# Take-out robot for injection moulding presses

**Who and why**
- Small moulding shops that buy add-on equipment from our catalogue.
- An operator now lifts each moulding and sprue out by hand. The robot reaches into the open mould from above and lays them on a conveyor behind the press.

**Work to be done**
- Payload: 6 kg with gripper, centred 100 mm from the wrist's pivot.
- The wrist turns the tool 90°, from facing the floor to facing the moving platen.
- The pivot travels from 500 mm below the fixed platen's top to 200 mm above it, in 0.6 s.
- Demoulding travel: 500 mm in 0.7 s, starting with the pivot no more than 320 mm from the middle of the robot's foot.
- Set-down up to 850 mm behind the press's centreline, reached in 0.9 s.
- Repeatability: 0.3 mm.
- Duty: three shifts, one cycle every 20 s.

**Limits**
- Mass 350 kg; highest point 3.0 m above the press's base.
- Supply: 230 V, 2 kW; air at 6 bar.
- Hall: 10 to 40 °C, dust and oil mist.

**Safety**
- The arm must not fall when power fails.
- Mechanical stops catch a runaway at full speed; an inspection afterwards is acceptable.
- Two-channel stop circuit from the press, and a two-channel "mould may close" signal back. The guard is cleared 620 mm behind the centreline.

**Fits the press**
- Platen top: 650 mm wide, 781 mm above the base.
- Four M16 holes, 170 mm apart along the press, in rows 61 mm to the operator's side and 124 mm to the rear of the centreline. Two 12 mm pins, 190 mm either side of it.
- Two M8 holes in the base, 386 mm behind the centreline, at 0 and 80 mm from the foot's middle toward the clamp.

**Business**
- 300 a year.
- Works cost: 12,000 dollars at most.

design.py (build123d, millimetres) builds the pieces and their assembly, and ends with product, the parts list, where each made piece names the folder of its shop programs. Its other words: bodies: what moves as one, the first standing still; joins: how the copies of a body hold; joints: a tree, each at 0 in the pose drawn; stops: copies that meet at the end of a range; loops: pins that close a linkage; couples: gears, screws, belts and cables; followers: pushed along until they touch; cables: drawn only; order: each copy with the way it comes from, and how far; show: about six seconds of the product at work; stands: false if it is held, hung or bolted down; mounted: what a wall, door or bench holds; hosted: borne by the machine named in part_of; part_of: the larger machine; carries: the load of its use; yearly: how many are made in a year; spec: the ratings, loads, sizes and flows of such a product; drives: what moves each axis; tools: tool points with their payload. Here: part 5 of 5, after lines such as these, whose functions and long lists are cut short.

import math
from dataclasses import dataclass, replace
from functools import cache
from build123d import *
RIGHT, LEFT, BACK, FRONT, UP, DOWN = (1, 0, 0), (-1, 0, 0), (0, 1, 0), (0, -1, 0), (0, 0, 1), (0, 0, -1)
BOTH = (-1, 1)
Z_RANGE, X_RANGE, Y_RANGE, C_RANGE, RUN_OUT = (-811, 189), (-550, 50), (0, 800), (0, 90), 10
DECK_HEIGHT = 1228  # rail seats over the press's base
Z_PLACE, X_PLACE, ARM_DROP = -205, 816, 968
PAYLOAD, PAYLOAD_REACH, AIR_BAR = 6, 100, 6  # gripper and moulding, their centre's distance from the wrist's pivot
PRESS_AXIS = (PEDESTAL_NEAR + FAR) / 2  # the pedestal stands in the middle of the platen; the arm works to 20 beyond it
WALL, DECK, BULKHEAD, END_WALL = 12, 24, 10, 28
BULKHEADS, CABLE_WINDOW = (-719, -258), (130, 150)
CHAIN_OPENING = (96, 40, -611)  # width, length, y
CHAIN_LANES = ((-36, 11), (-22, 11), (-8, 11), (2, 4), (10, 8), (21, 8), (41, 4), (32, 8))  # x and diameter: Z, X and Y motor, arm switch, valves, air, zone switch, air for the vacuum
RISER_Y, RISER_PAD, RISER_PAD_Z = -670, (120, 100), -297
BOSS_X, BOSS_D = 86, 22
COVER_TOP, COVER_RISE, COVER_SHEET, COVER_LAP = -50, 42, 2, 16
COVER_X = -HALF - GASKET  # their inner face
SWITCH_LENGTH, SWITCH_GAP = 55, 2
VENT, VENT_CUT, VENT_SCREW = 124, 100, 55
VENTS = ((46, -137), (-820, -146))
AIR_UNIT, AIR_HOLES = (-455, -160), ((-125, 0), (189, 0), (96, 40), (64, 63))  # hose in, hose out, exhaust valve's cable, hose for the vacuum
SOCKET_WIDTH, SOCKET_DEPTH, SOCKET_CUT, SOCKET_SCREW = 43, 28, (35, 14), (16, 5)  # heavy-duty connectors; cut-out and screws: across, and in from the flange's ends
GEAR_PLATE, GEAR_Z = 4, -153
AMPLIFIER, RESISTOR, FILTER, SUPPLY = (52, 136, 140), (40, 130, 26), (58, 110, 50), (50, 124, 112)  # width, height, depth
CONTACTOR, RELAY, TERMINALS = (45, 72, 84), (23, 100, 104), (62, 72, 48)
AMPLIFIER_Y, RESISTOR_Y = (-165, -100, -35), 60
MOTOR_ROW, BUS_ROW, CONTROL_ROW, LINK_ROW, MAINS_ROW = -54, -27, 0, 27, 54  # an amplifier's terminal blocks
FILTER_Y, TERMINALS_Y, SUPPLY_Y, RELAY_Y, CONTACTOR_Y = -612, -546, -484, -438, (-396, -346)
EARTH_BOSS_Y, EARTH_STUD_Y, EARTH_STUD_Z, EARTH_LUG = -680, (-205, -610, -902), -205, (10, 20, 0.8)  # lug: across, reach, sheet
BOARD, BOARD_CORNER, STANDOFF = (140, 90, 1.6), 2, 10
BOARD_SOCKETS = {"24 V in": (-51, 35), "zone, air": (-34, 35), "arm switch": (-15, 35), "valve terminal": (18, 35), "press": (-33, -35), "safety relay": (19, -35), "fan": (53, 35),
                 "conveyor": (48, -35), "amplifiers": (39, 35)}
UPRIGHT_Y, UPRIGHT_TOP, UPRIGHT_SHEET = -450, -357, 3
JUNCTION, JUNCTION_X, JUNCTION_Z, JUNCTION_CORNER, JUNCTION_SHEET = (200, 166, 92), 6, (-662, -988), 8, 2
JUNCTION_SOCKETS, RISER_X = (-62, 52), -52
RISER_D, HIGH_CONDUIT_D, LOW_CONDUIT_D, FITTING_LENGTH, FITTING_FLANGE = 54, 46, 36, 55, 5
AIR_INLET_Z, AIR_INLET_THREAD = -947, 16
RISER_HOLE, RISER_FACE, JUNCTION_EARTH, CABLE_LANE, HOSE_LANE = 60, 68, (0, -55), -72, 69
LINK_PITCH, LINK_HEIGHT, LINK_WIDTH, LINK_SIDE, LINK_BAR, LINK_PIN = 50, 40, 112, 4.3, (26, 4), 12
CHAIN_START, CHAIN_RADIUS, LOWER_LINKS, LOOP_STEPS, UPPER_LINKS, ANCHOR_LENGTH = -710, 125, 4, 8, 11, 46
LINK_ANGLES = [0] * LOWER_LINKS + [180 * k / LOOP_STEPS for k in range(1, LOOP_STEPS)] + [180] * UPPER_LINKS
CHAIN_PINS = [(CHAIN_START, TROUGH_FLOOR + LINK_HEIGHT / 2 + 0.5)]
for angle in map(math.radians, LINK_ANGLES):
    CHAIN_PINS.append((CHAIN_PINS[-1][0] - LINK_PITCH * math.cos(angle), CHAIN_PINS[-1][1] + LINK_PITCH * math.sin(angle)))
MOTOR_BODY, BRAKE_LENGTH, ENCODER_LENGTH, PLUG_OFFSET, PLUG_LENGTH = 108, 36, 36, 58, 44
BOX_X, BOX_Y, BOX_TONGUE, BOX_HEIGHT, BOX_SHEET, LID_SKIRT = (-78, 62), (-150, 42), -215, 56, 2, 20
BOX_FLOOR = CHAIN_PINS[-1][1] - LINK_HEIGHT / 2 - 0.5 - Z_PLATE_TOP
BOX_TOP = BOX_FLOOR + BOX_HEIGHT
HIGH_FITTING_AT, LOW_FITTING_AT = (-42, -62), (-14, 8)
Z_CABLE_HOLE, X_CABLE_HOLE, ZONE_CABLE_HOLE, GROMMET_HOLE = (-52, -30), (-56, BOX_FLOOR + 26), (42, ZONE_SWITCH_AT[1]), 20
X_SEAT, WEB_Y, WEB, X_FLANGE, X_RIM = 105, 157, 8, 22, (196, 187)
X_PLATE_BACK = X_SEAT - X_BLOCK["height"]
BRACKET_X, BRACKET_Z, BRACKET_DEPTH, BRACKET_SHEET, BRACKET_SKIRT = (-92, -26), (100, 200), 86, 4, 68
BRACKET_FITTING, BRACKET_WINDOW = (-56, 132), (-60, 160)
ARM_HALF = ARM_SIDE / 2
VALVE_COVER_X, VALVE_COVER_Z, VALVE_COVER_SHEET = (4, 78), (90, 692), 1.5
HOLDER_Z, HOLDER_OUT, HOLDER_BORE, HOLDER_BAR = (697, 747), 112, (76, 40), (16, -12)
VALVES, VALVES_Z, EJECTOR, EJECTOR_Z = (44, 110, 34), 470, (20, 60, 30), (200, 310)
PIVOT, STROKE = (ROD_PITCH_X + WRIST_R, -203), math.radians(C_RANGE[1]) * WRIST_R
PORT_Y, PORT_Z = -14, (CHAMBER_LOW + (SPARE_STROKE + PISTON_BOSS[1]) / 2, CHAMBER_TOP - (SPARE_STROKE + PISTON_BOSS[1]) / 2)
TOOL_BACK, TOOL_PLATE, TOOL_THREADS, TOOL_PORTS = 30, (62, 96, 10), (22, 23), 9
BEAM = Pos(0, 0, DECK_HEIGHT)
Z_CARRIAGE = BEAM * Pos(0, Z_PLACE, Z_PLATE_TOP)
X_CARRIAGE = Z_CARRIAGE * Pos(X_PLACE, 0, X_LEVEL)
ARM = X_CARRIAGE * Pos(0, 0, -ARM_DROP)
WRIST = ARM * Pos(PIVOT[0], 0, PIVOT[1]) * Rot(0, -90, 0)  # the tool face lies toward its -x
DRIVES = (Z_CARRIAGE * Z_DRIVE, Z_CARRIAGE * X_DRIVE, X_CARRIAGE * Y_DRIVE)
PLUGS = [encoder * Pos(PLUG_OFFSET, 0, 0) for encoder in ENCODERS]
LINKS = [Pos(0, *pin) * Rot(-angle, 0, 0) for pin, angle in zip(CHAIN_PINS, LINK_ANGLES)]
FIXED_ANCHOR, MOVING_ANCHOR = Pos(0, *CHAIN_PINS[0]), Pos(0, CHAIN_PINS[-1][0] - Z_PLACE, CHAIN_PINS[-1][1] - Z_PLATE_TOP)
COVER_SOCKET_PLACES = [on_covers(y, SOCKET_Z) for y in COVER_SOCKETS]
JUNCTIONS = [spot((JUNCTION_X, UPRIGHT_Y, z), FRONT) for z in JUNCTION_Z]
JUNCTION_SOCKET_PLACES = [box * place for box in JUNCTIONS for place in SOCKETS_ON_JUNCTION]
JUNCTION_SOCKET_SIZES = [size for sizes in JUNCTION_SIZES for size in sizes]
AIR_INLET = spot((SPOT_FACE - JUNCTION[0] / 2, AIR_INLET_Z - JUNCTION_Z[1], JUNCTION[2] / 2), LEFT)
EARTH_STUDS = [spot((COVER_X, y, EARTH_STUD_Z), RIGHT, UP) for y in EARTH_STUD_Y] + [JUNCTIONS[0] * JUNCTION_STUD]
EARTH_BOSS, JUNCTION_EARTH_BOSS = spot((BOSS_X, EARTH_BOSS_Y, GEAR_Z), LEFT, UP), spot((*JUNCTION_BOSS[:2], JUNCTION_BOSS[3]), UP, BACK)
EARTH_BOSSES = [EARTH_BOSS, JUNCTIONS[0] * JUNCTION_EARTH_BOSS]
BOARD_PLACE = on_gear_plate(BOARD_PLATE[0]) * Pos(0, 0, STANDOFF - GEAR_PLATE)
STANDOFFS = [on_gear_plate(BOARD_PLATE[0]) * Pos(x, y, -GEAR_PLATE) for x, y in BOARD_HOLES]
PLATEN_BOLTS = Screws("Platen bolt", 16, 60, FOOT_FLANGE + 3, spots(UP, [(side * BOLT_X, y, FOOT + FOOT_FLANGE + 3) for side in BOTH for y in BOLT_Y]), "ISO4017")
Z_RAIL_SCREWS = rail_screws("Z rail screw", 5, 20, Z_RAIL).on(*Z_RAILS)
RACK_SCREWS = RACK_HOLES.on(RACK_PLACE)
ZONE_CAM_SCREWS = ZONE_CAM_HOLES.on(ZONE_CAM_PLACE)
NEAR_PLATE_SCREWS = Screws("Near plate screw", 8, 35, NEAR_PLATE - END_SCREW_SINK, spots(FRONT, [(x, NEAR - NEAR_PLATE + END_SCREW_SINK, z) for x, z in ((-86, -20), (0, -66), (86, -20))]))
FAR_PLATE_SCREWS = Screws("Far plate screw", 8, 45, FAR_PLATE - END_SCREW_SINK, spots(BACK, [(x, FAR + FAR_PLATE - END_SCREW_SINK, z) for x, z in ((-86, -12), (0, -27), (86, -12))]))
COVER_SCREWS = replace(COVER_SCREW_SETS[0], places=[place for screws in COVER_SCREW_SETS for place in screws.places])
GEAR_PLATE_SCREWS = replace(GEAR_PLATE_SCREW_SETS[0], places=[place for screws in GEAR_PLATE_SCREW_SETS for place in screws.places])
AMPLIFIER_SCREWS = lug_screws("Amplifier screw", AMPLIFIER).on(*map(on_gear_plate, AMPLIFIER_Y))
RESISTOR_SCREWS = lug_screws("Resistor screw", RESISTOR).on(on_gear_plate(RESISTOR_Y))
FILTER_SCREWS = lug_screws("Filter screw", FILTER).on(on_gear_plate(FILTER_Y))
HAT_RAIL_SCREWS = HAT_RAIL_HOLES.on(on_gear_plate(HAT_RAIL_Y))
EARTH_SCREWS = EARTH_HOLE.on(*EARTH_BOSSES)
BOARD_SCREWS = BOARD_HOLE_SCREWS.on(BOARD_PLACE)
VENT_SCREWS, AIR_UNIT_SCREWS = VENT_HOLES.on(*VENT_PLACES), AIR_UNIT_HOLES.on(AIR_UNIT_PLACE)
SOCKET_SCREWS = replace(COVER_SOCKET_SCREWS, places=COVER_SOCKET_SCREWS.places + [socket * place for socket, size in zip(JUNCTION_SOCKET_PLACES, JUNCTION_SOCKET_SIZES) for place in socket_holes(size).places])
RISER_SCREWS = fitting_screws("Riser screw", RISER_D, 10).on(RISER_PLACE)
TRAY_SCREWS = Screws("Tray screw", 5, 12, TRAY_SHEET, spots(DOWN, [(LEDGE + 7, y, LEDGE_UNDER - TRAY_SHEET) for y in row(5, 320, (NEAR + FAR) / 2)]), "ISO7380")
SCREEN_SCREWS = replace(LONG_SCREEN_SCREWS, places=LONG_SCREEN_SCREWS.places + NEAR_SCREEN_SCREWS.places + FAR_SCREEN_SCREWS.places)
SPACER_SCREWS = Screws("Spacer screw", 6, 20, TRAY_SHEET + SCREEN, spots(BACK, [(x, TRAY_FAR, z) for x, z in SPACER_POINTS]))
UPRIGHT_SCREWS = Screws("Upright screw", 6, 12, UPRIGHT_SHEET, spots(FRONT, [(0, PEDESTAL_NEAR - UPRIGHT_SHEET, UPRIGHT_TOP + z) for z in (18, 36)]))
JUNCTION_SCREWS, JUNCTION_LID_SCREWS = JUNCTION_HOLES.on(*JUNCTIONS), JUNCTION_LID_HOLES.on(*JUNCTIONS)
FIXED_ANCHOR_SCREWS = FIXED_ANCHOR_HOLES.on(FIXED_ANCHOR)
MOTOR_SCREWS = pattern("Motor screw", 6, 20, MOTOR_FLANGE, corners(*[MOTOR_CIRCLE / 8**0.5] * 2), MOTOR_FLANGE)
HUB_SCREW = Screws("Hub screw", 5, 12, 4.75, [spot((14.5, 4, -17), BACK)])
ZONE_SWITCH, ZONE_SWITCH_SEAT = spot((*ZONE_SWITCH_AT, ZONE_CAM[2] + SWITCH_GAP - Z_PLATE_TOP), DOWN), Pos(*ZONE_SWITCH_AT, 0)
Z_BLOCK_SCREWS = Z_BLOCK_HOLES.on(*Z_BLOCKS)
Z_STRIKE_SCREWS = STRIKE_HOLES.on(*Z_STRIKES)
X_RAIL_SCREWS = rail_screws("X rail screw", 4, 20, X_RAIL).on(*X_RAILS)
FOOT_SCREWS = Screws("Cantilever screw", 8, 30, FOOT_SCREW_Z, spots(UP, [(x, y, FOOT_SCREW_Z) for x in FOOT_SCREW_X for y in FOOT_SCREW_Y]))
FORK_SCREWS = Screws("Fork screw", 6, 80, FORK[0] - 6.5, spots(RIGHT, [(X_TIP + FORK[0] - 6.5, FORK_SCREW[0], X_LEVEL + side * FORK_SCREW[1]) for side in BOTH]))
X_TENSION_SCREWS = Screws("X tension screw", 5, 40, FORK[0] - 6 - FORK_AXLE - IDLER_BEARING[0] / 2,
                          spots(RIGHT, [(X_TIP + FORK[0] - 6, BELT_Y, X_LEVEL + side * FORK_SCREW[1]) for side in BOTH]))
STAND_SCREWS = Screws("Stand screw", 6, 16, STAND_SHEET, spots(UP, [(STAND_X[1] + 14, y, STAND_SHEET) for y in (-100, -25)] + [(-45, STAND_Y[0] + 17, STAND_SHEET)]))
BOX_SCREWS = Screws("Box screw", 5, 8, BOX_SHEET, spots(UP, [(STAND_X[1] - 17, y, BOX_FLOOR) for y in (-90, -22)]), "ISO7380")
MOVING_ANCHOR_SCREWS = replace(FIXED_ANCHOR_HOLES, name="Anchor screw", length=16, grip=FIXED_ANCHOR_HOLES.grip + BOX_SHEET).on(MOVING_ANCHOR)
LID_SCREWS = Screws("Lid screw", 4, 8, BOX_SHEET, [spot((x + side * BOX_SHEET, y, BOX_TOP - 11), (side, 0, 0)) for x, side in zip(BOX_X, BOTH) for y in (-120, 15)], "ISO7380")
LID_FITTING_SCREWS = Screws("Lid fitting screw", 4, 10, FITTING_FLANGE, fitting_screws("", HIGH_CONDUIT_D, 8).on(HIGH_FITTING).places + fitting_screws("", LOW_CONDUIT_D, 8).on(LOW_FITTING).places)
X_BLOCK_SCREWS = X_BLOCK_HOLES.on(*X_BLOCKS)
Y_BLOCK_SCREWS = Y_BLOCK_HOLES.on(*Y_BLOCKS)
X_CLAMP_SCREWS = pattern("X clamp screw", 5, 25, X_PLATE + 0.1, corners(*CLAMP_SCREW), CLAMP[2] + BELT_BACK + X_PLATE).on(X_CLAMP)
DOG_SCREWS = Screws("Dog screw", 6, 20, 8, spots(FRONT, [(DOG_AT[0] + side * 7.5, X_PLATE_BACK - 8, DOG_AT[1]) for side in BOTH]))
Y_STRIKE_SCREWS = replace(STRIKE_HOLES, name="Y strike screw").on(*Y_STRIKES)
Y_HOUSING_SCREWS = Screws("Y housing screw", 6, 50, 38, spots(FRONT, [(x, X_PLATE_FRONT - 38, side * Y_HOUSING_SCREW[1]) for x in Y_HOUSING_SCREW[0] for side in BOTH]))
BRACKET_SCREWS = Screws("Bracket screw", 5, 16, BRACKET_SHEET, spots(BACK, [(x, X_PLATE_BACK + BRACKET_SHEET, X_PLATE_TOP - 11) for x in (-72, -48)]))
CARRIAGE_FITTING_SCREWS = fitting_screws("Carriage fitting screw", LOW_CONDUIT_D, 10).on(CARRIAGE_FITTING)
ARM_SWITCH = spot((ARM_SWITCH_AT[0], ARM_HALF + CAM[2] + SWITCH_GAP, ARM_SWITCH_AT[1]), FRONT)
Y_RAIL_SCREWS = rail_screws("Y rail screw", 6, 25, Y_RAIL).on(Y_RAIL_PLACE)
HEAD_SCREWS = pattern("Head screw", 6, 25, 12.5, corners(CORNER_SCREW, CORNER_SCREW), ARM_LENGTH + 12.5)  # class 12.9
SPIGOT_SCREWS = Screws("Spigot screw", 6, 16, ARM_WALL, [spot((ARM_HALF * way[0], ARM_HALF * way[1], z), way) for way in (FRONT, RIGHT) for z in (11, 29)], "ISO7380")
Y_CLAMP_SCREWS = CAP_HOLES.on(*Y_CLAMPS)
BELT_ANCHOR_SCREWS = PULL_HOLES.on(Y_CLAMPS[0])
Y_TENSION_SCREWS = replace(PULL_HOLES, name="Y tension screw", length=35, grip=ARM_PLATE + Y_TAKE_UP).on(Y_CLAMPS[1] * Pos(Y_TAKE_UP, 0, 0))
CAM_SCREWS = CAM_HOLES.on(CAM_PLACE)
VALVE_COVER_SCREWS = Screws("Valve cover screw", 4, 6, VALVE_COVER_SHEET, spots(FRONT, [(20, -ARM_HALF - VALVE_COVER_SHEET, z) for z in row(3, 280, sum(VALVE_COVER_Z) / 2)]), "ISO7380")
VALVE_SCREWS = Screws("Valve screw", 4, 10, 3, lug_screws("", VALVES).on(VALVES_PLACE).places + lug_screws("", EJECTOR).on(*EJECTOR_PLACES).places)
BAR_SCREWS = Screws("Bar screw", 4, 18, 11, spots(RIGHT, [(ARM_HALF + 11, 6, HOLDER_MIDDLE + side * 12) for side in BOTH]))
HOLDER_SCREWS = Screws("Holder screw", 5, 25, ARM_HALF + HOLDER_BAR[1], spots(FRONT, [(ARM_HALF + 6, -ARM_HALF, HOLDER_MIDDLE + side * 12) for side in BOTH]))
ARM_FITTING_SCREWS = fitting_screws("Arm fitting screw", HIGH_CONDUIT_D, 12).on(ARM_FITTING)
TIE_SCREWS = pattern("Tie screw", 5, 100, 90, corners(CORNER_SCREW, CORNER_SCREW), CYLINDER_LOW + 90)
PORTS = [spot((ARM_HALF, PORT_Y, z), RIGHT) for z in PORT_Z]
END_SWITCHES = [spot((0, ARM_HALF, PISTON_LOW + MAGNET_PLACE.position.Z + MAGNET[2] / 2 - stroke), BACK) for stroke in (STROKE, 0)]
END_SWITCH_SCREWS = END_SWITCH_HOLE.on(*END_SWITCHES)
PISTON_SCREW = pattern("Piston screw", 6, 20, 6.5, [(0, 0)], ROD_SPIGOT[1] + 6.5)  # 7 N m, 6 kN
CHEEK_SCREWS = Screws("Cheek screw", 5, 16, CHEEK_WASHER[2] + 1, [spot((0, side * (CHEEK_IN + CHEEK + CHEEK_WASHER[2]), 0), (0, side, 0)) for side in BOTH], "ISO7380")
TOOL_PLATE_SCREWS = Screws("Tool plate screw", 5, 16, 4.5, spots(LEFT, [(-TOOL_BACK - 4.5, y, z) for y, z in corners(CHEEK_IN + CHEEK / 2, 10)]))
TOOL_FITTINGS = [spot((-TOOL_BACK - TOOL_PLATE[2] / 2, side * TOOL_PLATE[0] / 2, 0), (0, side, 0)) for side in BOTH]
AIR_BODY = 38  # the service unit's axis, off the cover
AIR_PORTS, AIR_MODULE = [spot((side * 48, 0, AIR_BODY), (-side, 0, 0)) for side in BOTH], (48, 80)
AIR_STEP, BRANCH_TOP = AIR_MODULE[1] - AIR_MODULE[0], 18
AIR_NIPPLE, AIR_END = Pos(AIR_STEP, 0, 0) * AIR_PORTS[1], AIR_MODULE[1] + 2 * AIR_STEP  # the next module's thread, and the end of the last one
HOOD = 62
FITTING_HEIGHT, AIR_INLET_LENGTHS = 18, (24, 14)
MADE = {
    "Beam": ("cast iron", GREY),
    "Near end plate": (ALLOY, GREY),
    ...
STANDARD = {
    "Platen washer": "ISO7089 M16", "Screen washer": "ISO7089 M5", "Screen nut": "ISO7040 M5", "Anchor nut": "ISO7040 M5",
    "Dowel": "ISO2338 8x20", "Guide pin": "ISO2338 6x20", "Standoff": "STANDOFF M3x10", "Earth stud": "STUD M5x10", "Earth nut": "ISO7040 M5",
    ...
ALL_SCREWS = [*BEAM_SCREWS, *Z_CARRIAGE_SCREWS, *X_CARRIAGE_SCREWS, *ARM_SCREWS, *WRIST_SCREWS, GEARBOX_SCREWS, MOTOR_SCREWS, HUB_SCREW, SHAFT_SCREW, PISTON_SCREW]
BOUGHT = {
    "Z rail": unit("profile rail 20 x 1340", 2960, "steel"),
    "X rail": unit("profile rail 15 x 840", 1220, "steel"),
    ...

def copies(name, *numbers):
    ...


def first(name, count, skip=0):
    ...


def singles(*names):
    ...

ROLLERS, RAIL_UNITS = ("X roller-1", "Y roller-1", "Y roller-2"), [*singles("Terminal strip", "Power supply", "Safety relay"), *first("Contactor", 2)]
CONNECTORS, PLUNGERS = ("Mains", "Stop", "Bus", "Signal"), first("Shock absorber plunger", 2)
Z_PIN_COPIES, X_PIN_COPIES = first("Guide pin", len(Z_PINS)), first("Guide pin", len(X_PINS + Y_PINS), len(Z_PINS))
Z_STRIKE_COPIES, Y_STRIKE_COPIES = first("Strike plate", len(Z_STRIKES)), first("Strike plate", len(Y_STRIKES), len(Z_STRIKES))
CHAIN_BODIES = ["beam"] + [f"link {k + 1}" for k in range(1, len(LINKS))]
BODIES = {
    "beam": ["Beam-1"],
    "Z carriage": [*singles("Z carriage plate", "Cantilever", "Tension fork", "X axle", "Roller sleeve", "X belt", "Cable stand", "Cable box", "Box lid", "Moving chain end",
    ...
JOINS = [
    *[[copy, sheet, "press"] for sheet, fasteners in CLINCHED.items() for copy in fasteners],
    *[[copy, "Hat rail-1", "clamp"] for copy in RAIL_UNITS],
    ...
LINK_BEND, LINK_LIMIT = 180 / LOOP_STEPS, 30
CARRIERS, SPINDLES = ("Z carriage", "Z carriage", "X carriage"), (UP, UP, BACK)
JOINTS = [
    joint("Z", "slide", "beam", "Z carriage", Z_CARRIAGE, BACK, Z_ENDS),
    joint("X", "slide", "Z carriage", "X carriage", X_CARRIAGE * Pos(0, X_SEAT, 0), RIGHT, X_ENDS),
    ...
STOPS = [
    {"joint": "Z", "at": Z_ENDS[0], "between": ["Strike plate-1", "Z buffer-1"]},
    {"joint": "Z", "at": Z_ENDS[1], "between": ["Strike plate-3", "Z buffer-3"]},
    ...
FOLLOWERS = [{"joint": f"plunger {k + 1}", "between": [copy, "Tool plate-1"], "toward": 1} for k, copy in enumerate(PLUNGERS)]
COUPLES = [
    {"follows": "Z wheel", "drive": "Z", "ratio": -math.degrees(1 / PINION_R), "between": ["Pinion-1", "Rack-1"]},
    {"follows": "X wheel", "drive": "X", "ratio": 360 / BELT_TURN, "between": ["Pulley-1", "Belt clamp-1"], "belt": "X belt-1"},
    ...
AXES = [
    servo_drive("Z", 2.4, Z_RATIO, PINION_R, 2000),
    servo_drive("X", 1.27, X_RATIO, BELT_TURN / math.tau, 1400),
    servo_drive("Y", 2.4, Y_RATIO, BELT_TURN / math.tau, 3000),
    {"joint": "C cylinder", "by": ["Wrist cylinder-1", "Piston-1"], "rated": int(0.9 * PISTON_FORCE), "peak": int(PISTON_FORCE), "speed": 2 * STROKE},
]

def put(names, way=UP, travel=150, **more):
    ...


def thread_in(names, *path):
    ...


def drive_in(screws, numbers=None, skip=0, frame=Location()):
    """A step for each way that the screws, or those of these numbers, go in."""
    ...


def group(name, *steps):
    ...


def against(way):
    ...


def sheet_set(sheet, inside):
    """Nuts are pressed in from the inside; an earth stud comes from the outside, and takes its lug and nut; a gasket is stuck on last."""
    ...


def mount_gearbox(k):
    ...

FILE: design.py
def mount_motor(k):
    axis, out = "ZXY"[k], [round(v) for v in Plane(DRIVES[k]).z_dir]
    return [put(singles(f"{axis} motor", f"{axis} rotor", f"{axis} encoder") + ["Y brake-1"] * (axis == "Y"), out, 60), *drive_in(MOTOR_SCREWS, skip=4 * k, frame=DRIVES[k]),
            *drive_in(HUB_SCREW, skip=k, frame=DRIVES[k]), put(f"Motor plug-{k + 1}", against(out), 14)]


def roller_group(k):
    out = FRONT if k else UP
    bearing = [[f"Roller bearing {ring} ring-{2 * k + n}" for ring in ("inner", "outer")] for n in (1, 2)]
    return group(f"roller set {k + 1}", {"put": [ROLLERS[k]]}, put(bearing[0], against(out), 15), put(f"Roller sleeve-{k + 1}", out, 45), put(bearing[1], out, 15))


WRIST_STEPS = [
    group("piston set", {"put": ["Piston-1"]}, put("Piston seal-1", UP, 25), put("Piston magnet-1", UP, 8), put("Spigot seal-1", DOWN, 8)),
    group("cap set", {"put": ["Cylinder cap-1"]}, put("Cap seal-1", DOWN, 12)),
    group("wrist unit", {"put": ["Wrist cylinder-1"]}, put("Rod seal-1", DOWN, 8), put("Rack rod-1", DOWN, 20),  # spigot first, so that the teeth never pass the seal
          put("@piston set", UP, 55), *drive_in(PISTON_SCREW), put("@cap set", UP, 20), put("Wrist housing-1", DOWN, 140),
          *[step for k, way in ((1, DOWN), (2, RIGHT)) for step in (put([f"Shock absorber-{k}", PLUNGERS[k - 1]], way, 50), put(f"Shock absorber nut-{k}", way, 30))], put("Grease nipple-1", LEFT, 8),
          put("Arm foot-1", UP, 30), *drive_in(TIE_SCREWS), put("Wrist shaft-1", FRONT, 70),
          *[put([f"Wrist bearing {ring} ring-{k}" for ring in ("inner", "outer")], way, 30) for k, way in ((1, FRONT), (2, BACK))],
          put("Shim-1", FRONT, 20), put("Wave spring-1", BACK, 20), *[put(f"{name}-{k}", way, 20) for name in ("Cheek", "Cheek washer") for k, way in ((1, FRONT), (2, BACK))], *drive_in(CHEEK_SCREWS),
          put("Tool plate-1", DOWN, 30), *drive_in(TOOL_PLATE_SCREWS, frame=WRIST), put("Tool fitting-1", FRONT, 8), put("Tool fitting-2", BACK, 8),
          put(first("Throttle", 2), RIGHT, 8), put(first("End switch", 2), BACK, 10), *drive_in(END_SWITCH_SCREWS)),
]
ARM_STEPS = group(
    "arm set", {"put": ["Arm-1"]}, put("Y rail-1", BACK, 40), *drive_in(Y_RAIL_SCREWS), put("Switch cam-1", BACK, 20), *drive_in(CAM_SCREWS),
    put(["Valve terminal-1", *first("Vacuum generator", 2)], RIGHT, 50), *drive_in(VALVE_SCREWS), put("Valve cover-1", RIGHT, 90), *drive_in(VALVE_COVER_SCREWS),
    put("Holder bar-1", RIGHT, 30), *drive_in(BAR_SCREWS), put("Conduit holder-1", RIGHT, 40), *drive_in(HOLDER_SCREWS), put("Large conduit fitting-2", UP, 20), *drive_in(ARM_FITTING_SCREWS),
    put("@wrist unit", DOWN, 60), *drive_in(SPIGOT_SCREWS), put("Belt clamp-2", LEFT, 30), *drive_in(BELT_ANCHOR_SCREWS), put("Y buffer-2", UP, 12))
X_CARRIAGE_STEPS = group(
    "X carriage set", {"put": ["X carriage plate-1"]}, put(X_PIN_COPIES, FRONT, 25), put("Arm switch-1", FRONT, 60), put("Arm switch nut-1", FRONT, 35),
    put(Y_STRIKE_COPIES[0], UP, 12), put(Y_STRIKE_COPIES[1], DOWN, 12), *drive_in(Y_STRIKE_SCREWS),
    put("Conduit bracket-1", BACK, 30), *drive_in(BRACKET_SCREWS), put("Bracket grommet-1", FRONT, 12), put("Small conduit fitting-2", UP, 20), *drive_in(CARRIAGE_FITTING_SCREWS))
ORDER = [
    {"put": ["Beam-1"]},
    put("Zone cam-1", UP, 20), *drive_in(ZONE_CAM_SCREWS), put("Cable entry-1", UP, 30),
    put(first("Z rail", 2), UP, 30), *drive_in(Z_RAIL_SCREWS), put("Rack-1", UP, 40), *drive_in(RACK_SCREWS),
    put(first("Z block", 4), BACK, 560),
    group("Z carriage set", {"put": ["Z carriage plate-1"]}, put(first("Dowel", 2), UP, 15), put(Z_PIN_COPIES, DOWN, 20), put("Zone switch-1", UP, 60), put("Zone switch nut-1", UP, 25),
          put(Z_STRIKE_COPIES[:2], FRONT, 12), put(Z_STRIKE_COPIES[2:], BACK, 12), *drive_in(Z_STRIKE_SCREWS), *mount_gearbox(0), *mount_motor(0)),
    put("@Z carriage set", UP, 80), *drive_in(Z_BLOCK_SCREWS),
    put("Near end plate-1", FRONT, 30), *drive_in(NEAR_PLATE_SCREWS), put("Far end plate-1", BACK, 30), *drive_in(FAR_PLATE_SCREWS),
    put(first("Z buffer", 2), BACK, 12), put(first("Z buffer", 2, 2), FRONT, 12),
    X_CARRIAGE_STEPS, roller_group(0), group("dog set", {"put": ["Stop dog-1"]}, put("X buffer-1", LEFT, 12), put("X buffer-2", RIGHT, 12)),
    group("fork set", {"put": ["Tension fork-1"]}, put("@roller set 1", LEFT, 80), put(first("Roller ring", 2), LEFT, 60), put("X axle-1", UP, 100), *drive_in(X_TENSION_SCREWS)),
    group("cantilever set", {"put": ["Cantilever-1"]}, put(first("X rail", 2), FRONT, 30), *drive_in(X_RAIL_SCREWS), *mount_gearbox(1), *mount_motor(1),
          put(first("X block", 4), RIGHT, 300), put("@X carriage set", FRONT, 120), *drive_in(X_BLOCK_SCREWS),  # tightened on their rails, the lower two against their pins
          thread_in("@dog set", (-260, 0, 0), (0, -120, 0)), *drive_in(DOG_SCREWS), put(first("Y block", 2), FRONT, 40), *drive_in(Y_BLOCK_SCREWS),
          put("@fork set", RIGHT, 30), *drive_in(FORK_SCREWS), {"put": ["X belt-1"], "in_place": "threaded"},
          thread_in("Belt clamp-1", (0, 3, 0), (0, 0, -44), (-70, 0, 0), (0, -120, 0)), *drive_in(X_CLAMP_SCREWS)),
    put("@cantilever set", UP, 60), *drive_in(FOOT_SCREWS),
    *WRIST_STEPS, ARM_STEPS, put("@arm set", DOWN, 330),
    group("head set", {"put": ["Arm head-1"]}, put("Y buffer-1", DOWN, 12)), put("@head set", UP, 50), *drive_in(HEAD_SCREWS),
    *drive_in(Y_TENSION_SCREWS), put(first("Y tension nut", 2), DOWN, 16), thread_in("Belt clamp-3", (0, 0, -13), (-30, 0, 0)),
    put(first("Y axle", 2), FRONT, 20), roller_group(1), roller_group(2), put("@roller set 2", FRONT, 70), put("@roller set 3", FRONT, 70), put(first("Roller ring", 2, 2), FRONT, 20),
    group("Y drive", {"put": ["Y drive housing-1"]}, *mount_gearbox(2)), put("@Y drive", FRONT, 120), *drive_in(Y_HOUSING_SCREWS), *mount_motor(2),
    {"put": ["Y belt-1", "Y belt loop-1"], "in_place": "threaded"}, put(first("Clamp cap", 2), LEFT, 12), *drive_in(Y_CLAMP_SCREWS),
    sheet_set("Cable stand-1", DOWN), put("@Cable stand set", UP, 60), *drive_in(STAND_SCREWS),
    group("box set", {"put": ["Cable box-1"]}, put(first("Lid nut", 2), RIGHT, 6), put(first("Lid nut", 2, 2), LEFT, 6), put(copies("Box grommet", 1, 3), UP, 10), put("Box grommet-2", BACK, 10),
          put("Moving chain end-1", UP, 60), *drive_in(MOVING_ANCHOR_SCREWS), put(first("Anchor nut", 2), DOWN, 12)),
    put("@box set", UP, 30), *drive_in(BOX_SCREWS),
    group("chain", {"put": ["Fixed chain end-1"]}, *[{"put": [link], "in_place": "opened"} for link in first("Chain link", len(LINKS) - 1)]),
    thread_in("@chain", (0, 0, 2), (0, -620, 0)), *drive_in(FIXED_ANCHOR_SCREWS), {"put": copies("Chain link", len(LINKS)), "in_place": "opened"},
    sheet_set("Box lid-1", DOWN), put("@Box lid set", UP, 40), *drive_in(LID_SCREWS), put(singles("Large conduit fitting", "Small conduit fitting"), UP, 20), *drive_in(LID_FITTING_SCREWS),
    group("amplifier panel", {"put": ["Amplifier plate-1"]}, put([*first("Servo amplifier", 3), "Braking resistor-1"], LEFT, 30), *drive_in(AMPLIFIER_SCREWS), *drive_in(RESISTOR_SCREWS)),
    group("supply panel", {"put": ["Supply plate-1"]}, put(singles("Mains filter", "Hat rail"), LEFT, 30), *drive_in(FILTER_SCREWS), *drive_in(HAT_RAIL_SCREWS), put(RAIL_UNITS, BACK, 280)),
    group("board panel", {"put": ["Board plate-1"]}, put(first("Standoff", len(STANDOFFS)), RIGHT, 15), put("Interface board-1", LEFT, 20), *drive_in(BOARD_SCREWS)),
    *[put(f"@{name} panel", LEFT, 260) for name in ("amplifier", "supply", "board")], *drive_in(GEAR_PLATE_SCREWS), put("Earth lug-5", LEFT, 220), *drive_in(EARTH_SCREWS, [1]),
    put("Riser fitting-1", DOWN, 20), *drive_in(RISER_SCREWS),
    put("Tray-1", LEFT, 300), *drive_in(TRAY_SCREWS), put(singles("Long screen", "Near screen", "Far screen"), UP, 120),
    *drive_in(SCREEN_SCREWS), *[put(step["put"], against(step["from"]), 12) for name in ("Screen washer", "Screen nut") for step in drive_in(replace(SCREEN_SCREWS, name=name))],
    *drive_in(SPACER_SCREWS),
    *[sheet_set(f"{name} cover-1", RIGHT) for name in ("Fan", "Air", "Socket")], *[put(f"@{name} cover set", LEFT, 30) for name in ("Fan", "Air", "Socket")],
    *drive_in(COVER_SCREWS), put(singles("Filter fan", "Outlet filter"), LEFT, 60), *drive_in(VENT_SCREWS),
    put(first("Air grommet", len(AIR_HOLES)), LEFT, 10),
    group("air set", {"put": ["Air service unit-1"]}, put("Hand valve-1", BACK, 14), *[put(copy, FRONT, 14) for copy in singles("Air branch", "Exhaust valve", "Pressure switch")]), put("@air set", LEFT, 20), *drive_in(AIR_UNIT_SCREWS),
    group("upper box set", {"put": ["Upper junction box-1"]}, put("Riser grommet-1", DOWN, 12), put("Riser grommet-2", UP, 12), put("Earth lug-6", FRONT, 90), *drive_in(EARTH_SCREWS, [2])),
    group("lower box set", {"put": ["Lower junction box-1"]}, put("Riser grommet-3", DOWN, 12), put("Riser grommet-4", UP, 12), put("Air inlet-1", LEFT, 20)),
    group("upright set", {"put": ["Upright-1"]}, put("@upper box set", FRONT, 30), put("@lower box set", FRONT, 30), *drive_in(JUNCTION_SCREWS)),
    put("@upright set", FRONT, 20), *drive_in(UPRIGHT_SCREWS),
    *[step for name in ("Upper", "Lower") for step in (sheet_set(f"{name} junction lid-1", BACK), put(f"@{name} junction lid set", FRONT, 30))], *drive_in(JUNCTION_LID_SCREWS),
    put(first("Covered socket", 4), LEFT, 20), put([f"{name} socket-1" for name in CONNECTORS], FRONT, 20), *drive_in(SOCKET_SCREWS), put([f"{name} hood-1" for name in CONNECTORS], FRONT, 20),
    *[thread_in(first(name, 2, skip), (0, 0, lift), (side * 80, 0, 0)) for name, lift in (("Platen washer", 12), ("Platen bolt", PLATEN_BOLTS.length + 2)) for skip, side in ((0, -1), (2, 1))],
]


# ---------------------------------------------------------------- a cycle of work

def traverse(start, end, step=2 * LINK_PITCH):
    """Z runs at a steady speed while the chain unrolls link by link; two of its hinges are left to close the loop."""
    def bends(z):
        angles = [min(max(LINK_BEND * (k + 1 - LOWER_LINKS + z / step), 0), 180) - drawn for k, drawn in enumerate(LINK_ANGLES)]
        return {CHAIN_BODIES[k]: angles[k] - angles[k - 1] for k in range(1, len(LINKS)) if k not in (7, 20)}

    passed = [z for z in range(-10 * step, 10 * step, step) if min(start, end) < z < max(start, end)]
    places = [start, *sorted(passed, reverse=end < start), end]
    return [{"move": {"Z": z, **bends(z)}, "seconds": round(abs(z - before) / 1000, 2), "steady": True} for before, z in zip(places, places[1:])]


OVER_MOULD, OVER_CONVEYOR, NOZZLE_LEVEL = PRESS_AXIS - Z_PLACE, -700, 218
SHOW = [
    {"move": {"Y": Y_RANGE[1]}, "seconds": 0.6},
    {"move": {"C cylinder": STROKE, "X": -400}, "seconds": 0.5},  # the tool turns to the moving platen
    *traverse(0, OVER_MOULD),
    {"move": {"Y": NOZZLE_LEVEL}, "seconds": 0.5},
    {"move": {"X": -250}, "seconds": 0.3},  # onto the moulding
    {"move": {"X": -400}, "seconds": 0.3},  # draw it off the ejectors
    {"move": {"Y": Y_RANGE[1]}, "seconds": 0.5},
    *traverse(OVER_MOULD, OVER_CONVEYOR),
    {"move": {"C cylinder": 0, "X": 0}, "seconds": 0.5},
    {"move": {"Y": 150}, "seconds": 0.5},  # lay it on the conveyor
    {"move": {"Y": Y_RANGE[1]}, "seconds": 0.5},
    *traverse(OVER_CONVEYOR, 0),
    {"move": {"Y": 0}, "seconds": 0.6},
]


# ---------------------------------------------------------------- cables and air

def on(body, *points):
    """Points of a cable on one link: x, y, z and its heading there."""
    frame = {"beam": BEAM, "Z carriage": Z_CARRIAGE, "X carriage": X_CARRIAGE, "arm": ARM, "wrist": WRIST}[body]
    return [[body, list((frame * Pos(x, y, z)).position), list((frame * Pos(*way)).position - frame.position)] for x, y, z, way in points]


def cable(d, finish, *stretches):
    return {"d": d, "finish": finish, "through": [point for stretch in stretches for point in stretch]}


def terminal(sizes, y, z):
    """On the front of a unit in the cabinet."""
    return BOSS_X - GEAR_PLATE - sizes[2], y, GEAR_Z + z


def jumper(start, end, d=4, out=22):
    """From one unit's front to another's, through the bulkheads' windows."""
    way = BACK if end[1] > start[1] else FRONT
    windows = [(CABLE_LANE + 12, y, (start[2] + end[2]) / 2, way) for y in sorted(BULKHEADS, reverse=way == FRONT) if (start[1] - y) * (end[1] - y) < 0]
    crown = [(min(start[0], end[0]) - out, (start[1] + end[1]) / 2, (start[2] + end[2]) / 2, way)]
    return cable(d, GREY_CABLE, on("beam", (*start, LEFT), *(windows or crown), (*end, RIGHT)))


def along_chain(lane):
    """Up through the deck, along the links, and into the box on the carriage."""
    x = CHAIN_LANES[lane][0]
    links = [[body, list((BEAM * link * Pos(x, -LINK_PITCH / 2, 0)).position), list(-Plane(link).y_dir)] for body, link in zip(CHAIN_BODIES, LINKS)]
    deck = on("beam", (x, CHAIN_OPENING[2], -DECK - 8, UP), (x, CHAIN_OPENING[2], 1 - DECK, UP), (x, CHAIN_START + ANCHOR_LENGTH + 6, CHAIN_PINS[0][1], FRONT))
    return deck + links + on("Z carriage", (x, BOX_Y[0] + 20, MOVING_ANCHOR.position.Z, BACK))


def to_chain(lane, z):
    return on("beam", (CABLE_LANE, BULKHEADS[1], z, FRONT), (CABLE_LANE, -480, z, FRONT)) + along_chain(lane)


def motor_cable(k, *beyond):
    start, z = terminal(AMPLIFIER, AMPLIFIER_Y[k], MOTOR_ROW), GEAR_Z - 34 + 17 * k
    tail = PLUGS[k] * Pos(0, 0, -PLUG_LENGTH)
    return cable(11, ORANGE_CABLE, on("beam", (*start, LEFT), (start[0] - 38, start[1] - 42, z, FRONT)), to_chain(k, z), *beyond,
                 [[CARRIERS[k], list(tail.position), list(Plane(tail).z_dir)]])


def high_arch(dx=0, dy=0, inside=FITTING_LENGTH / 2):
    """It comes down in front of the arm's head."""
    x, y = HIGH_FITTING_AT
    return (on("Z carriage", (x + dx, y + dy, BOX_TOP + inside, UP), (8, y + dy - 32, 508, (0.55, -0.15, 0.82))) +
            on("arm", (-76, dy - 108, 1290, (0.62, 0.07, -0.78)), (36, dy - 76, 1100, (0.32, 0.18, -0.93)), (HOLDER_BORE[0] - dx, dy, HOLDER_Z[1] + FITTING_LENGTH, DOWN),
               (HOLDER_BORE[0] - dx, dy, HOLDER_Z[1] + inside, DOWN)))

def low_arch(dy=0, through=False):
    """It leans away from the higher one; the cables in it run on through the fittings."""
    def end(body, at, z, sense):
        points = [(at[0], at[1] + dy - 4, z, (0, 0, sense))] * through + [(at[0], at[1] + dy, z + FITTING_LENGTH - 6, (0, 0.28 * sense, 0.96 * sense))]
        return on(body, *points[::sense])

    return end("Z carriage", LOW_FITTING_AT, BOX_TOP, 1) + end("X carriage", BRACKET_FITTING, BRACKET_Z[1], -1)


def riser(dx=0, dy=0, top=FITTING_LENGTH / 2):
    """From the upper junction box to the beam."""
    x, y, z = JUNCTION_X + RISER_X, UPRIGHT_Y - JUNCTION[2] / 2, JUNCTION_Z[0] + JUNCTION[1] / 2
    return on("beam", (x + dx, y + dy, z - 8, UP), (x + dx, y + dy, z + 16, UP), (dx, RISER_Y + dy, RISER_PAD_Z - FITTING_LENGTH - 4, UP), (dx, RISER_Y + dy, RISER_PAD_Z - top, UP))


def from_socket(k, d, dx, dy, *beyond):
    x, y, z = (JUNCTION_SOCKET_PLACES[k] * Pos(0, 0, -12)).position
    lane = JUNCTION_X + RISER_X + dx, UPRIGHT_Y - JUNCTION[2] / 2 + dy
    return cable(d, GREY_CABLE, on("beam", (x, y, z, BACK), (*lane, z + 70, UP)), riser(dx, dy, -WALL), on("beam", *beyond))


def from_hood(k):
    """To the press's cabinet, in its base."""
    x, y, z = (JUNCTION_SOCKET_PLACES[k] * Pos(0, -12 - JUNCTION_SOCKET_SIZES[k] / 2, SOCKET_DEPTH + HOOD - 22)).position
    lane = (x - 62, y + 70) if k < 2 else (x + 20, y + 90)
    bow = [(x - 30, y - 52, z - 150, DOWN), (x - 46, y - 52, JUNCTION_Z[1] - 60, DOWN)] if k < 2 else []
    return cable(13, GREY_CABLE, on("beam", (x, y, z, DOWN), *bow, (*lane, 8 - DECK_HEIGHT, DOWN)))


def at_end(place, length):
    """Where a cable leaves a lug that lies along the place's x."""
    return *(place * Pos(length, 0, 2.3)).position, tuple(Plane(place).x_dir)


def earth_wire(place, y, *through):
    return cable(3.5, GREEN_YELLOW, on("beam", at_end(place, EARTH_LUG[1]), *through, (*terminal(TERMINALS, TERMINALS_Y + y, -18), RIGHT)))


def on_valves(y, end):
    return ARM_HALF + VALVES[2] / 2, y, VALVES_Z + end * VALVES[1] / 2


def down_the_arm(d, finish, y, *beyond):
    return cable(d, finish, on("arm", (*on_valves(y, -1), DOWN), (HOSE_LANE, y, EJECTOR_Z[1] + 45, DOWN), (HOSE_LANE, y, VALVE_COVER_Z[0], DOWN), *beyond))


def vacuum_hose(k):
    """It bows out on the valve cover's side, which gives the 50 mm that the swing takes."""
    side, x, z = BOTH[k], ARM_HALF + EJECTOR[2] / 2, EJECTOR_Z[k] - 15
    tip = (TOOL_FITTINGS[k] * Pos(0, 0, FITTING_HEIGHT)).position
    return cable(4, BLACK_HOSE, on("arm", (x, side * EJECTOR[0] / 2, z, (0, side, 0)), (x, side * 25, z - 30, DOWN), (x, side * 25, VALVE_COVER_Z[0], DOWN), (x + 25, side * 44, -30, (0.3, 0, -0.95))),
                 on("wrist", (tip.X, tip.Y + side * 13, -14, UP), (*tip, (0, -side, 0))))


BLACK_CONDUIT, GREY_CABLE, ORANGE_CABLE, BLUE_HOSE = "#17181a plastic", "#77797c plastic", "#e8641b plastic", "#1670d6 plastic"
BLACK_HOSE, GREEN_YELLOW = "#2a2b2d plastic", "#9ac41c plastic"
INLET_OUT, INLET_IN = (tuple((JUNCTIONS[1] * AIR_INLET * Pos(0, 0, z)).position) for z in (AIR_INLET_LENGTHS[0], -AIR_INLET_LENGTHS[1]))
BOARD_PLUGS = {name: tuple((BOARD_PLACE * Pos(x, y, BOARD[2] + 10)).position) for name, (x, y) in BOARD_SOCKETS.items()}
AIR_X, (AIR_Y, AIR_Z) = COVER_X - COVER_SHEET - AIR_BODY, AIR_UNIT
AIR_IN, AIR_OUT, VALVE_LEAD, VACUUM_AIR = ((AIR_Y - x, AIR_Z + y) for x, y in AIR_HOLES)
ARM_TOP_LANE = HOLDER_BORE[0] - 11

# Supply rails
#   230 V, 16 A from the press at the mains socket: fuse on the terminal strip, mains filter, two contactors in series, three amplifiers (15 A peak each).
#   DC link, 325 to 390 V: joins the three amplifiers, so that all brake into one resistor (3.8 kW at 390 V; Y returns 3.2 kW at most, Z 2.7 kW and 140 J a stop).
#     Its thermal switch lies in the contactors' coil circuit. Without power, or on a trip, each amplifier's dynamic brake shorts its motor.
#   Earth: from the terminal strip to the beam's boss and to a stud on each cover; from the mains socket to its box and lid; to each motor in its cable.
#   24 V, 5 A from the power supply, fused on the interface board: amplifier logic 1.5 A, Y brake 0.6 A, contactor coils 0.4 A, valves and sensors 0.6 A, fan 0.13 A.
# Motors, encoders and the Y brake: each motor's hybrid cable (4 x 1.5 mm2, brake pair, encoder pair) runs from its own amplifier through the chain.
# Stop button and guard doors: the press's, two channels at the stop socket. The safety relay at once cuts the valve terminal's coil supply, so that the wrist's valve
#   closes and the tool stays where it is, and drops the exhaust valve, which vents the wrist's line. After the stop ramp it removes torque, drops the contactors and lets
#   the brake close. It can be reset only once the pressure switch has seen the line vented.
#   The vacuum generators and their valves are fed from ahead of the exhaust valve, so that a stop doesn't drop the moulding.
# Fieldbus from the press's controller: bus socket to the amplifiers. Signal socket: to the interface board, with its 24 V and 0 V. The board switches the conveyor at the four covered sockets.
# Zone switch, arm switch and pressure switch: inputs of the interface board, which also drives the fan.
#   Mould area free needs two channels: a switch that sees its cam (arm up, or outside the guard), and the Y or Z amplifier's position output. The press reads both relays back.
# End switches and part-present switches: inputs of the valve terminal, which the arm's signal cable feeds.
CABLES = [
    cable(HIGH_CONDUIT_D, BLACK_CONDUIT, high_arch()),
    cable(LOW_CONDUIT_D, BLACK_CONDUIT, low_arch()),
    cable(RISER_D, BLACK_CONDUIT, riser()),
    *[cable(RISER_D, BLACK_CONDUIT, on("beam", *[(JUNCTION_X + RISER_X, UPRIGHT_Y - JUNCTION[2] / 2, z, UP) for z in span]))
      for span in ((JUNCTION_Z[1] + JUNCTION[1] / 2 - 8, JUNCTION_Z[0] - JUNCTION[1] / 2 + 8), (RISER_D / 2 - DECK_HEIGHT, JUNCTION_Z[1] - JUNCTION[1] / 2 + 8))],
    *[from_hood(k) for k in range(4)],
    from_socket(0, 10, 12, 6, (*terminal(TERMINALS, TERMINALS_Y - 22, -18), RIGHT)),
    from_socket(1, 9, -11, 9, (-40, -560, GEAR_Z - 60, BACK), (*terminal(RELAY, RELAY_Y, -37), RIGHT)),
    from_socket(2, 6, -13, -5, (CABLE_LANE, -560, GEAR_Z - 52, BACK), (CABLE_LANE, BULKHEADS[1], GEAR_Z - 52, BACK), (*terminal(AMPLIFIER, AMPLIFIER_Y[0], BUS_ROW), RIGHT)),
    from_socket(3, 7, 0, -13, (0, BULKHEADS[0], GEAR_Z - 55, FRONT), (*BOARD_PLUGS["press"], RIGHT)),
    jumper(terminal(TERMINALS, TERMINALS_Y - 22, 18), terminal(FILTER, FILTER_Y, 27), 7),
    earth_wire(EARTH_STUDS[0], 22, (-45, BULKHEADS[1], GEAR_Z - 40, FRONT), (-45, SUPPLY_Y, GEAR_Z - 40, FRONT)),
    earth_wire(EARTH_STUDS[1], 10),
    earth_wire(EARTH_STUDS[2], 2, (-60, BULKHEADS[0], GEAR_Z - 38, BACK)),
    earth_wire(EARTH_BOSS, -8, (10, EARTH_BOSS_Y + 30, GEAR_Z + 50, BACK), (-5, FILTER_Y + 25, GEAR_Z + 10, (0, 0.7, -0.7))),
    *[cable(3.5, GREEN_YELLOW, on("beam", at_end(lug, EARTH_LUG[1]), (*(JUNCTION_SOCKET_PLACES[0] * Pos(10, y, -12)).position, FRONT))) for lug, y in ((EARTH_STUDS[3], 0), (EARTH_BOSSES[1], 8))],
    jumper(terminal(FILTER, FILTER_Y, -27), terminal(SUPPLY, SUPPLY_Y, -31), 5),
    jumper(terminal(FILTER, FILTER_Y - 12, -27), terminal(CONTACTOR, CONTACTOR_Y[0], -24), 7, 55),
    jumper(terminal(CONTACTOR, CONTACTOR_Y[0], 24), terminal(CONTACTOR, CONTACTOR_Y[1], -24), 7),
    jumper(terminal(CONTACTOR, CONTACTOR_Y[1], 24), terminal(AMPLIFIER, AMPLIFIER_Y[0], MAINS_ROW), 7),
    *[jumper(terminal(AMPLIFIER, a + 10, z), terminal(AMPLIFIER, b - 10, z), d) for a, b in zip(AMPLIFIER_Y, AMPLIFIER_Y[1:]) for z, d in ((MAINS_ROW, 7), (LINK_ROW, 6), (CONTROL_ROW, 5), (BUS_ROW, 6))],
    jumper(terminal(AMPLIFIER, AMPLIFIER_Y[2] + 10, LINK_ROW), terminal(RESISTOR, RESISTOR_Y, 30), 6),
    *[jumper(terminal(RELAY, RELAY_Y, 12), terminal(CONTACTOR, y, 0)) for y in CONTACTOR_Y],
    cable(4, GREY_CABLE, on("beam", (*terminal(RESISTOR, RESISTOR_Y, -30), LEFT), *[(CABLE_LANE - 18, y, GEAR_Z + 10, FRONT) for y in (AMPLIFIER_Y[2], AMPLIFIER_Y[0])],
                            (CABLE_LANE, BULKHEADS[1], GEAR_Z + 20, FRONT), (*terminal(CONTACTOR, CONTACTOR_Y[1] + 12, 0), RIGHT))),  # thermal switch
    jumper(terminal(RELAY, RELAY_Y, 37), terminal(AMPLIFIER, AMPLIFIER_Y[0], CONTROL_ROW), 5),
    jumper(terminal(SUPPLY, SUPPLY_Y, 31), BOARD_PLUGS["24 V in"], 6),
    cable(7, GREY_CABLE, on("beam", (*BOARD_PLUGS["safety relay"], LEFT), (-30, BULKHEADS[0], GEAR_Z - 20, BACK), (-52, SUPPLY_Y, GEAR_Z - 12, BACK), (*terminal(RELAY, RELAY_Y, -12), RIGHT))),
    cable(4, GREY_CABLE, on("beam", (*BOARD_PLUGS["fan"], LEFT), *[(CABLE_LANE - 8, y, GEAR_Z + 45, BACK) for y in BULKHEADS], (-98, -100, GEAR_Z + 72, BACK), (-100, VENTS[0][0] - VENT_CUT / 2, VENTS[0][1] + 30, BACK))),
    *[cable(6, GREY_CABLE, on("beam", (*BOARD_PLUGS["conveyor"], LEFT), (*(place * Pos(0, 0, -12)).position, LEFT))) for place in COVER_SOCKET_PLACES],
    cable(5, GREY_CABLE, on("beam", (*BOARD_PLUGS["amplifiers"], LEFT), *[(CABLE_LANE + 4, y, GEAR_Z + 34, BACK) for y in BULKHEADS], (*terminal(AMPLIFIER, AMPLIFIER_Y[0] - 12, CONTROL_ROW), RIGHT))),
    cable(4, GREY_CABLE, on("beam", (*BOARD_PLUGS["zone, air"], LEFT), (28, BULKHEADS[0], GEAR_Z + 44, BACK)), along_chain(6),
          on("Z carriage", (ZONE_CABLE_HOLE[0], ZONE_CABLE_HOLE[1] - 26, BOX_FLOOR + 26, BACK), (*ZONE_CABLE_HOLE, BOX_FLOOR, DOWN), (*ZONE_CABLE_HOLE, 60, DOWN),
             (*(ZONE_SWITCH * Pos(0, 0, -SWITCH_LENGTH)).position, DOWN))),
    cable(4, GREY_CABLE, on("beam", (AIR_X, AIR_Y - AIR_END, AIR_Z + 40, FRONT), *[(COVER_X + x, AIR_OUT[0], AIR_OUT[1] + 4, RIGHT) for x in (-10, 8)],
                            (-50, BULKHEADS[0], GEAR_Z + 20, FRONT), (*BOARD_PLUGS["zone, air"], RIGHT))),
    cable(4, GREY_CABLE, on("beam", (AIR_X + 18, *VALVE_LEAD, RIGHT), *[(COVER_X + x, *VALVE_LEAD, RIGHT) for x in (-10, 8)], (*terminal(RELAY, RELAY_Y + 5, 37), RIGHT))),
    motor_cable(0, on("Z carriage", (Z_CABLE_HOLE[0], Z_CABLE_HOLE[1] - 40, BOX_FLOOR + 38, BACK), (*Z_CABLE_HOLE, BOX_FLOOR, DOWN), (-105, Z_CABLE_HOLE[1], BOX_FLOOR - 56, LEFT))),
    motor_cable(1, on("Z carriage", (-24, -40, BOX_FLOOR + 12, BACK), (X_CABLE_HOLE[0], BOX_Y[1], X_CABLE_HOLE[1], BACK))),
    motor_cable(2, on("Z carriage", (-10, -34, BOX_FLOOR + 20, BACK)), low_arch(-3, True),
                on("X carriage", (BRACKET_WINDOW[0], X_PLATE_BACK, BRACKET_WINDOW[1], FRONT), (-70, -30, 120, (0, -0.85, -0.5)), (-54, -150, 36, (0, -0.85, -0.5)))),
    cable(4, GREY_CABLE, on("beam", (*BOARD_PLUGS["arm switch"], LEFT), (6, BULKHEADS[0], GEAR_Z + 40, BACK)), along_chain(3), low_arch(9, True),
          on("X carriage", (-60, X_PLATE_BACK + 16, 122, (0, -0.3, -0.95)), (-60, X_PLATE_BACK + 5, 92, DOWN), (-60, X_PLATE_BACK + 5, 68, DOWN), (-40, X_SEAT + 6, 36, (0.8, 0, -0.6)),
             (*(ARM_SWITCH * Pos(0, 0, -SWITCH_LENGTH)).position, FRONT))),
    cable(8, GREY_CABLE, on("beam", (*BOARD_PLUGS["valve terminal"], LEFT), (18, BULKHEADS[0], GEAR_Z + 26, BACK)), along_chain(4), high_arch(10, 9, 0),
          on("arm", (ARM_TOP_LANE, 9, HOLDER_Z[0] - 20, DOWN), (*on_valves(14, 1), DOWN))),
    cable(16, BLUE_HOSE, on("beam", (*INLET_OUT, LEFT), (-152, -590, -1070, DOWN), (-10, -600, 10 - DECK_HEIGHT, RIGHT), (104, -600, -1140, UP), (100, -550, -1092, BACK),
                            (96, -500, -1140, DOWN), (96, -500, 8 - DECK_HEIGHT, DOWN))),  # from the press's base
    cable(10, BLUE_HOSE, on("beam", (*INLET_IN, RIGHT), (JUNCTION_X + RISER_X, UPRIGHT_Y - JUNCTION[2] / 2, AIR_INLET_Z + 36, UP)), riser(0, 0, -WALL),
          on("beam", (-40, -560, GEAR_Z - 85, BACK), (-50, AIR_IN[0] - 60, AIR_Z - 20, BACK), *[(COVER_X + x, *AIR_IN, LEFT) for x in (8, -8)], (AIR_X, AIR_Y + AIR_MODULE[1], AIR_Z, FRONT))),
    cable(8, BLUE_HOSE, on("beam", (AIR_X, AIR_Y - AIR_END, AIR_Z, FRONT), *[(COVER_X + x, AIR_OUT[0], AIR_OUT[1] - 2, RIGHT) for x in (-8, 8)]), along_chain(5),
          high_arch(10, -9, 0), on("arm", (ARM_TOP_LANE, -9, HOLDER_Z[0] - 20, DOWN), (*on_valves(-14, 1), DOWN))),
    cable(8, BLUE_HOSE, on("beam", (AIR_X, VACUUM_AIR[0], AIR_Z + BRANCH_TOP, UP), *[(COVER_X + x, *VACUUM_AIR, RIGHT) for x in (-8, 8)]), along_chain(7),
          high_arch(10, 0, 0), on("arm", (ARM_TOP_LANE, 0, HOLDER_Z[0] - 20, DOWN), (*on_valves(0, 1), DOWN))),  # for the vacuum generators and their valves
    *[down_the_arm(4, BLACK_HOSE, y, (HOSE_LANE + out, PORT_Y, port.position.Z + 18, DOWN), (ARM_HALF + FITTING_HEIGHT, PORT_Y, port.position.Z, LEFT)) for port, y, out in zip(PORTS, (-18, -13), (5, -2))],
    *[down_the_arm(3, GREY_CABLE, y, (ARM_HALF + 8, y + 14, place.position.Z + 24, DOWN), (*(place * Pos(20, 0, 2.8)).position, LEFT)) for place, y in zip(END_SWITCHES, (18, 13))],
    *[cable(d, finish, on("arm", (*on_valves(y, -1), DOWN), (ARM_HALF + EJECTOR[2] / 2, y, z + 40, DOWN), (ARM_HALF + EJECTOR[2] / 2, math.copysign(EJECTOR[0] / 2, y), z + rise, (0, -math.copysign(1, y), 0))))
      for z, y in zip(EJECTOR_Z, (19, -19)) for d, finish, rise in ((4, BLUE_HOSE, 15), (3, GREY_CABLE, -15))],
    *[vacuum_hose(k) for k in range(2)],
]

product = {
    "name": "Servo take-out robot for an injection moulding press, 6 kg",
    "yearly": 300,
    "part_of": "injection moulding machine",
    "stands": False,
    "mounted": ["Beam-1"],  # on the fixed platen; the upright's foot is also screwed to the press's base
    "pieces": {
        **{name: {"folder": name.lower().replace(" ", "_"), "material": material, "finish": finish} for name, (material, finish) in MADE.items()},
        **{screws.name: {"bought": f"{screws.standard} M{screws.m}x{screws.length}", **({"hosted": True} if screws is PLATEN_BOLTS else {})} for screws in ALL_SCREWS},
        **{name: {"bought": standard} for name, standard in STANDARD.items()},
        **BOUGHT,
    },
    "bodies": BODIES,
    "joins": JOINS,
    "joints": JOINTS,
    "stops": STOPS,
    "loops": [{"between": [CHAIN_BODIES[-1], "Z carriage"], "at": list((Z_CARRIAGE * MOVING_ANCHOR).position), "axis": list(RIGHT)}],
    "couples": COUPLES,
    "followers": FOLLOWERS,
    "drives": AXES,
    "tools": [{"on": "Tool plate-1", "at": list((WRIST * Pos(-TOOL_BACK - TOOL_PLATE[2], 0, 0)).position), "payload_kg": PAYLOAD}],
    "cables": CABLES,
    "order": ORDER,
    "show": SHOW,
    "carries": [{"on": ["Tool plate-1"], "newtons": round(9.81 * PAYLOAD)}],
    "spec": {
        "grams": 280000 + 12000,
        "volts": 230,
        "watts": 2000,
        "loads": [{"in": "Wrist cylinder-1", "bar": AIR_BAR}],
        "work": [{"drive": "C cylinder", "by": "fluid", "out": "C", "travel": C_RANGE[1], "newtons": round(9.81 * PAYLOAD * PAYLOAD_REACH), "rated": AXES[-1]["rated"]}],
        "flows": [{"of": "air", "bar": AIR_BAR, "in": list((ARM * port * Pos(0, 0, -5)).position), "out": list((ARM * port * Pos(0, 0, -13)).position),
                   "open": {"C cylinder": stroke}, "bore": 2} for port, stroke in zip(PORTS, (0, STROKE))],
    },
}
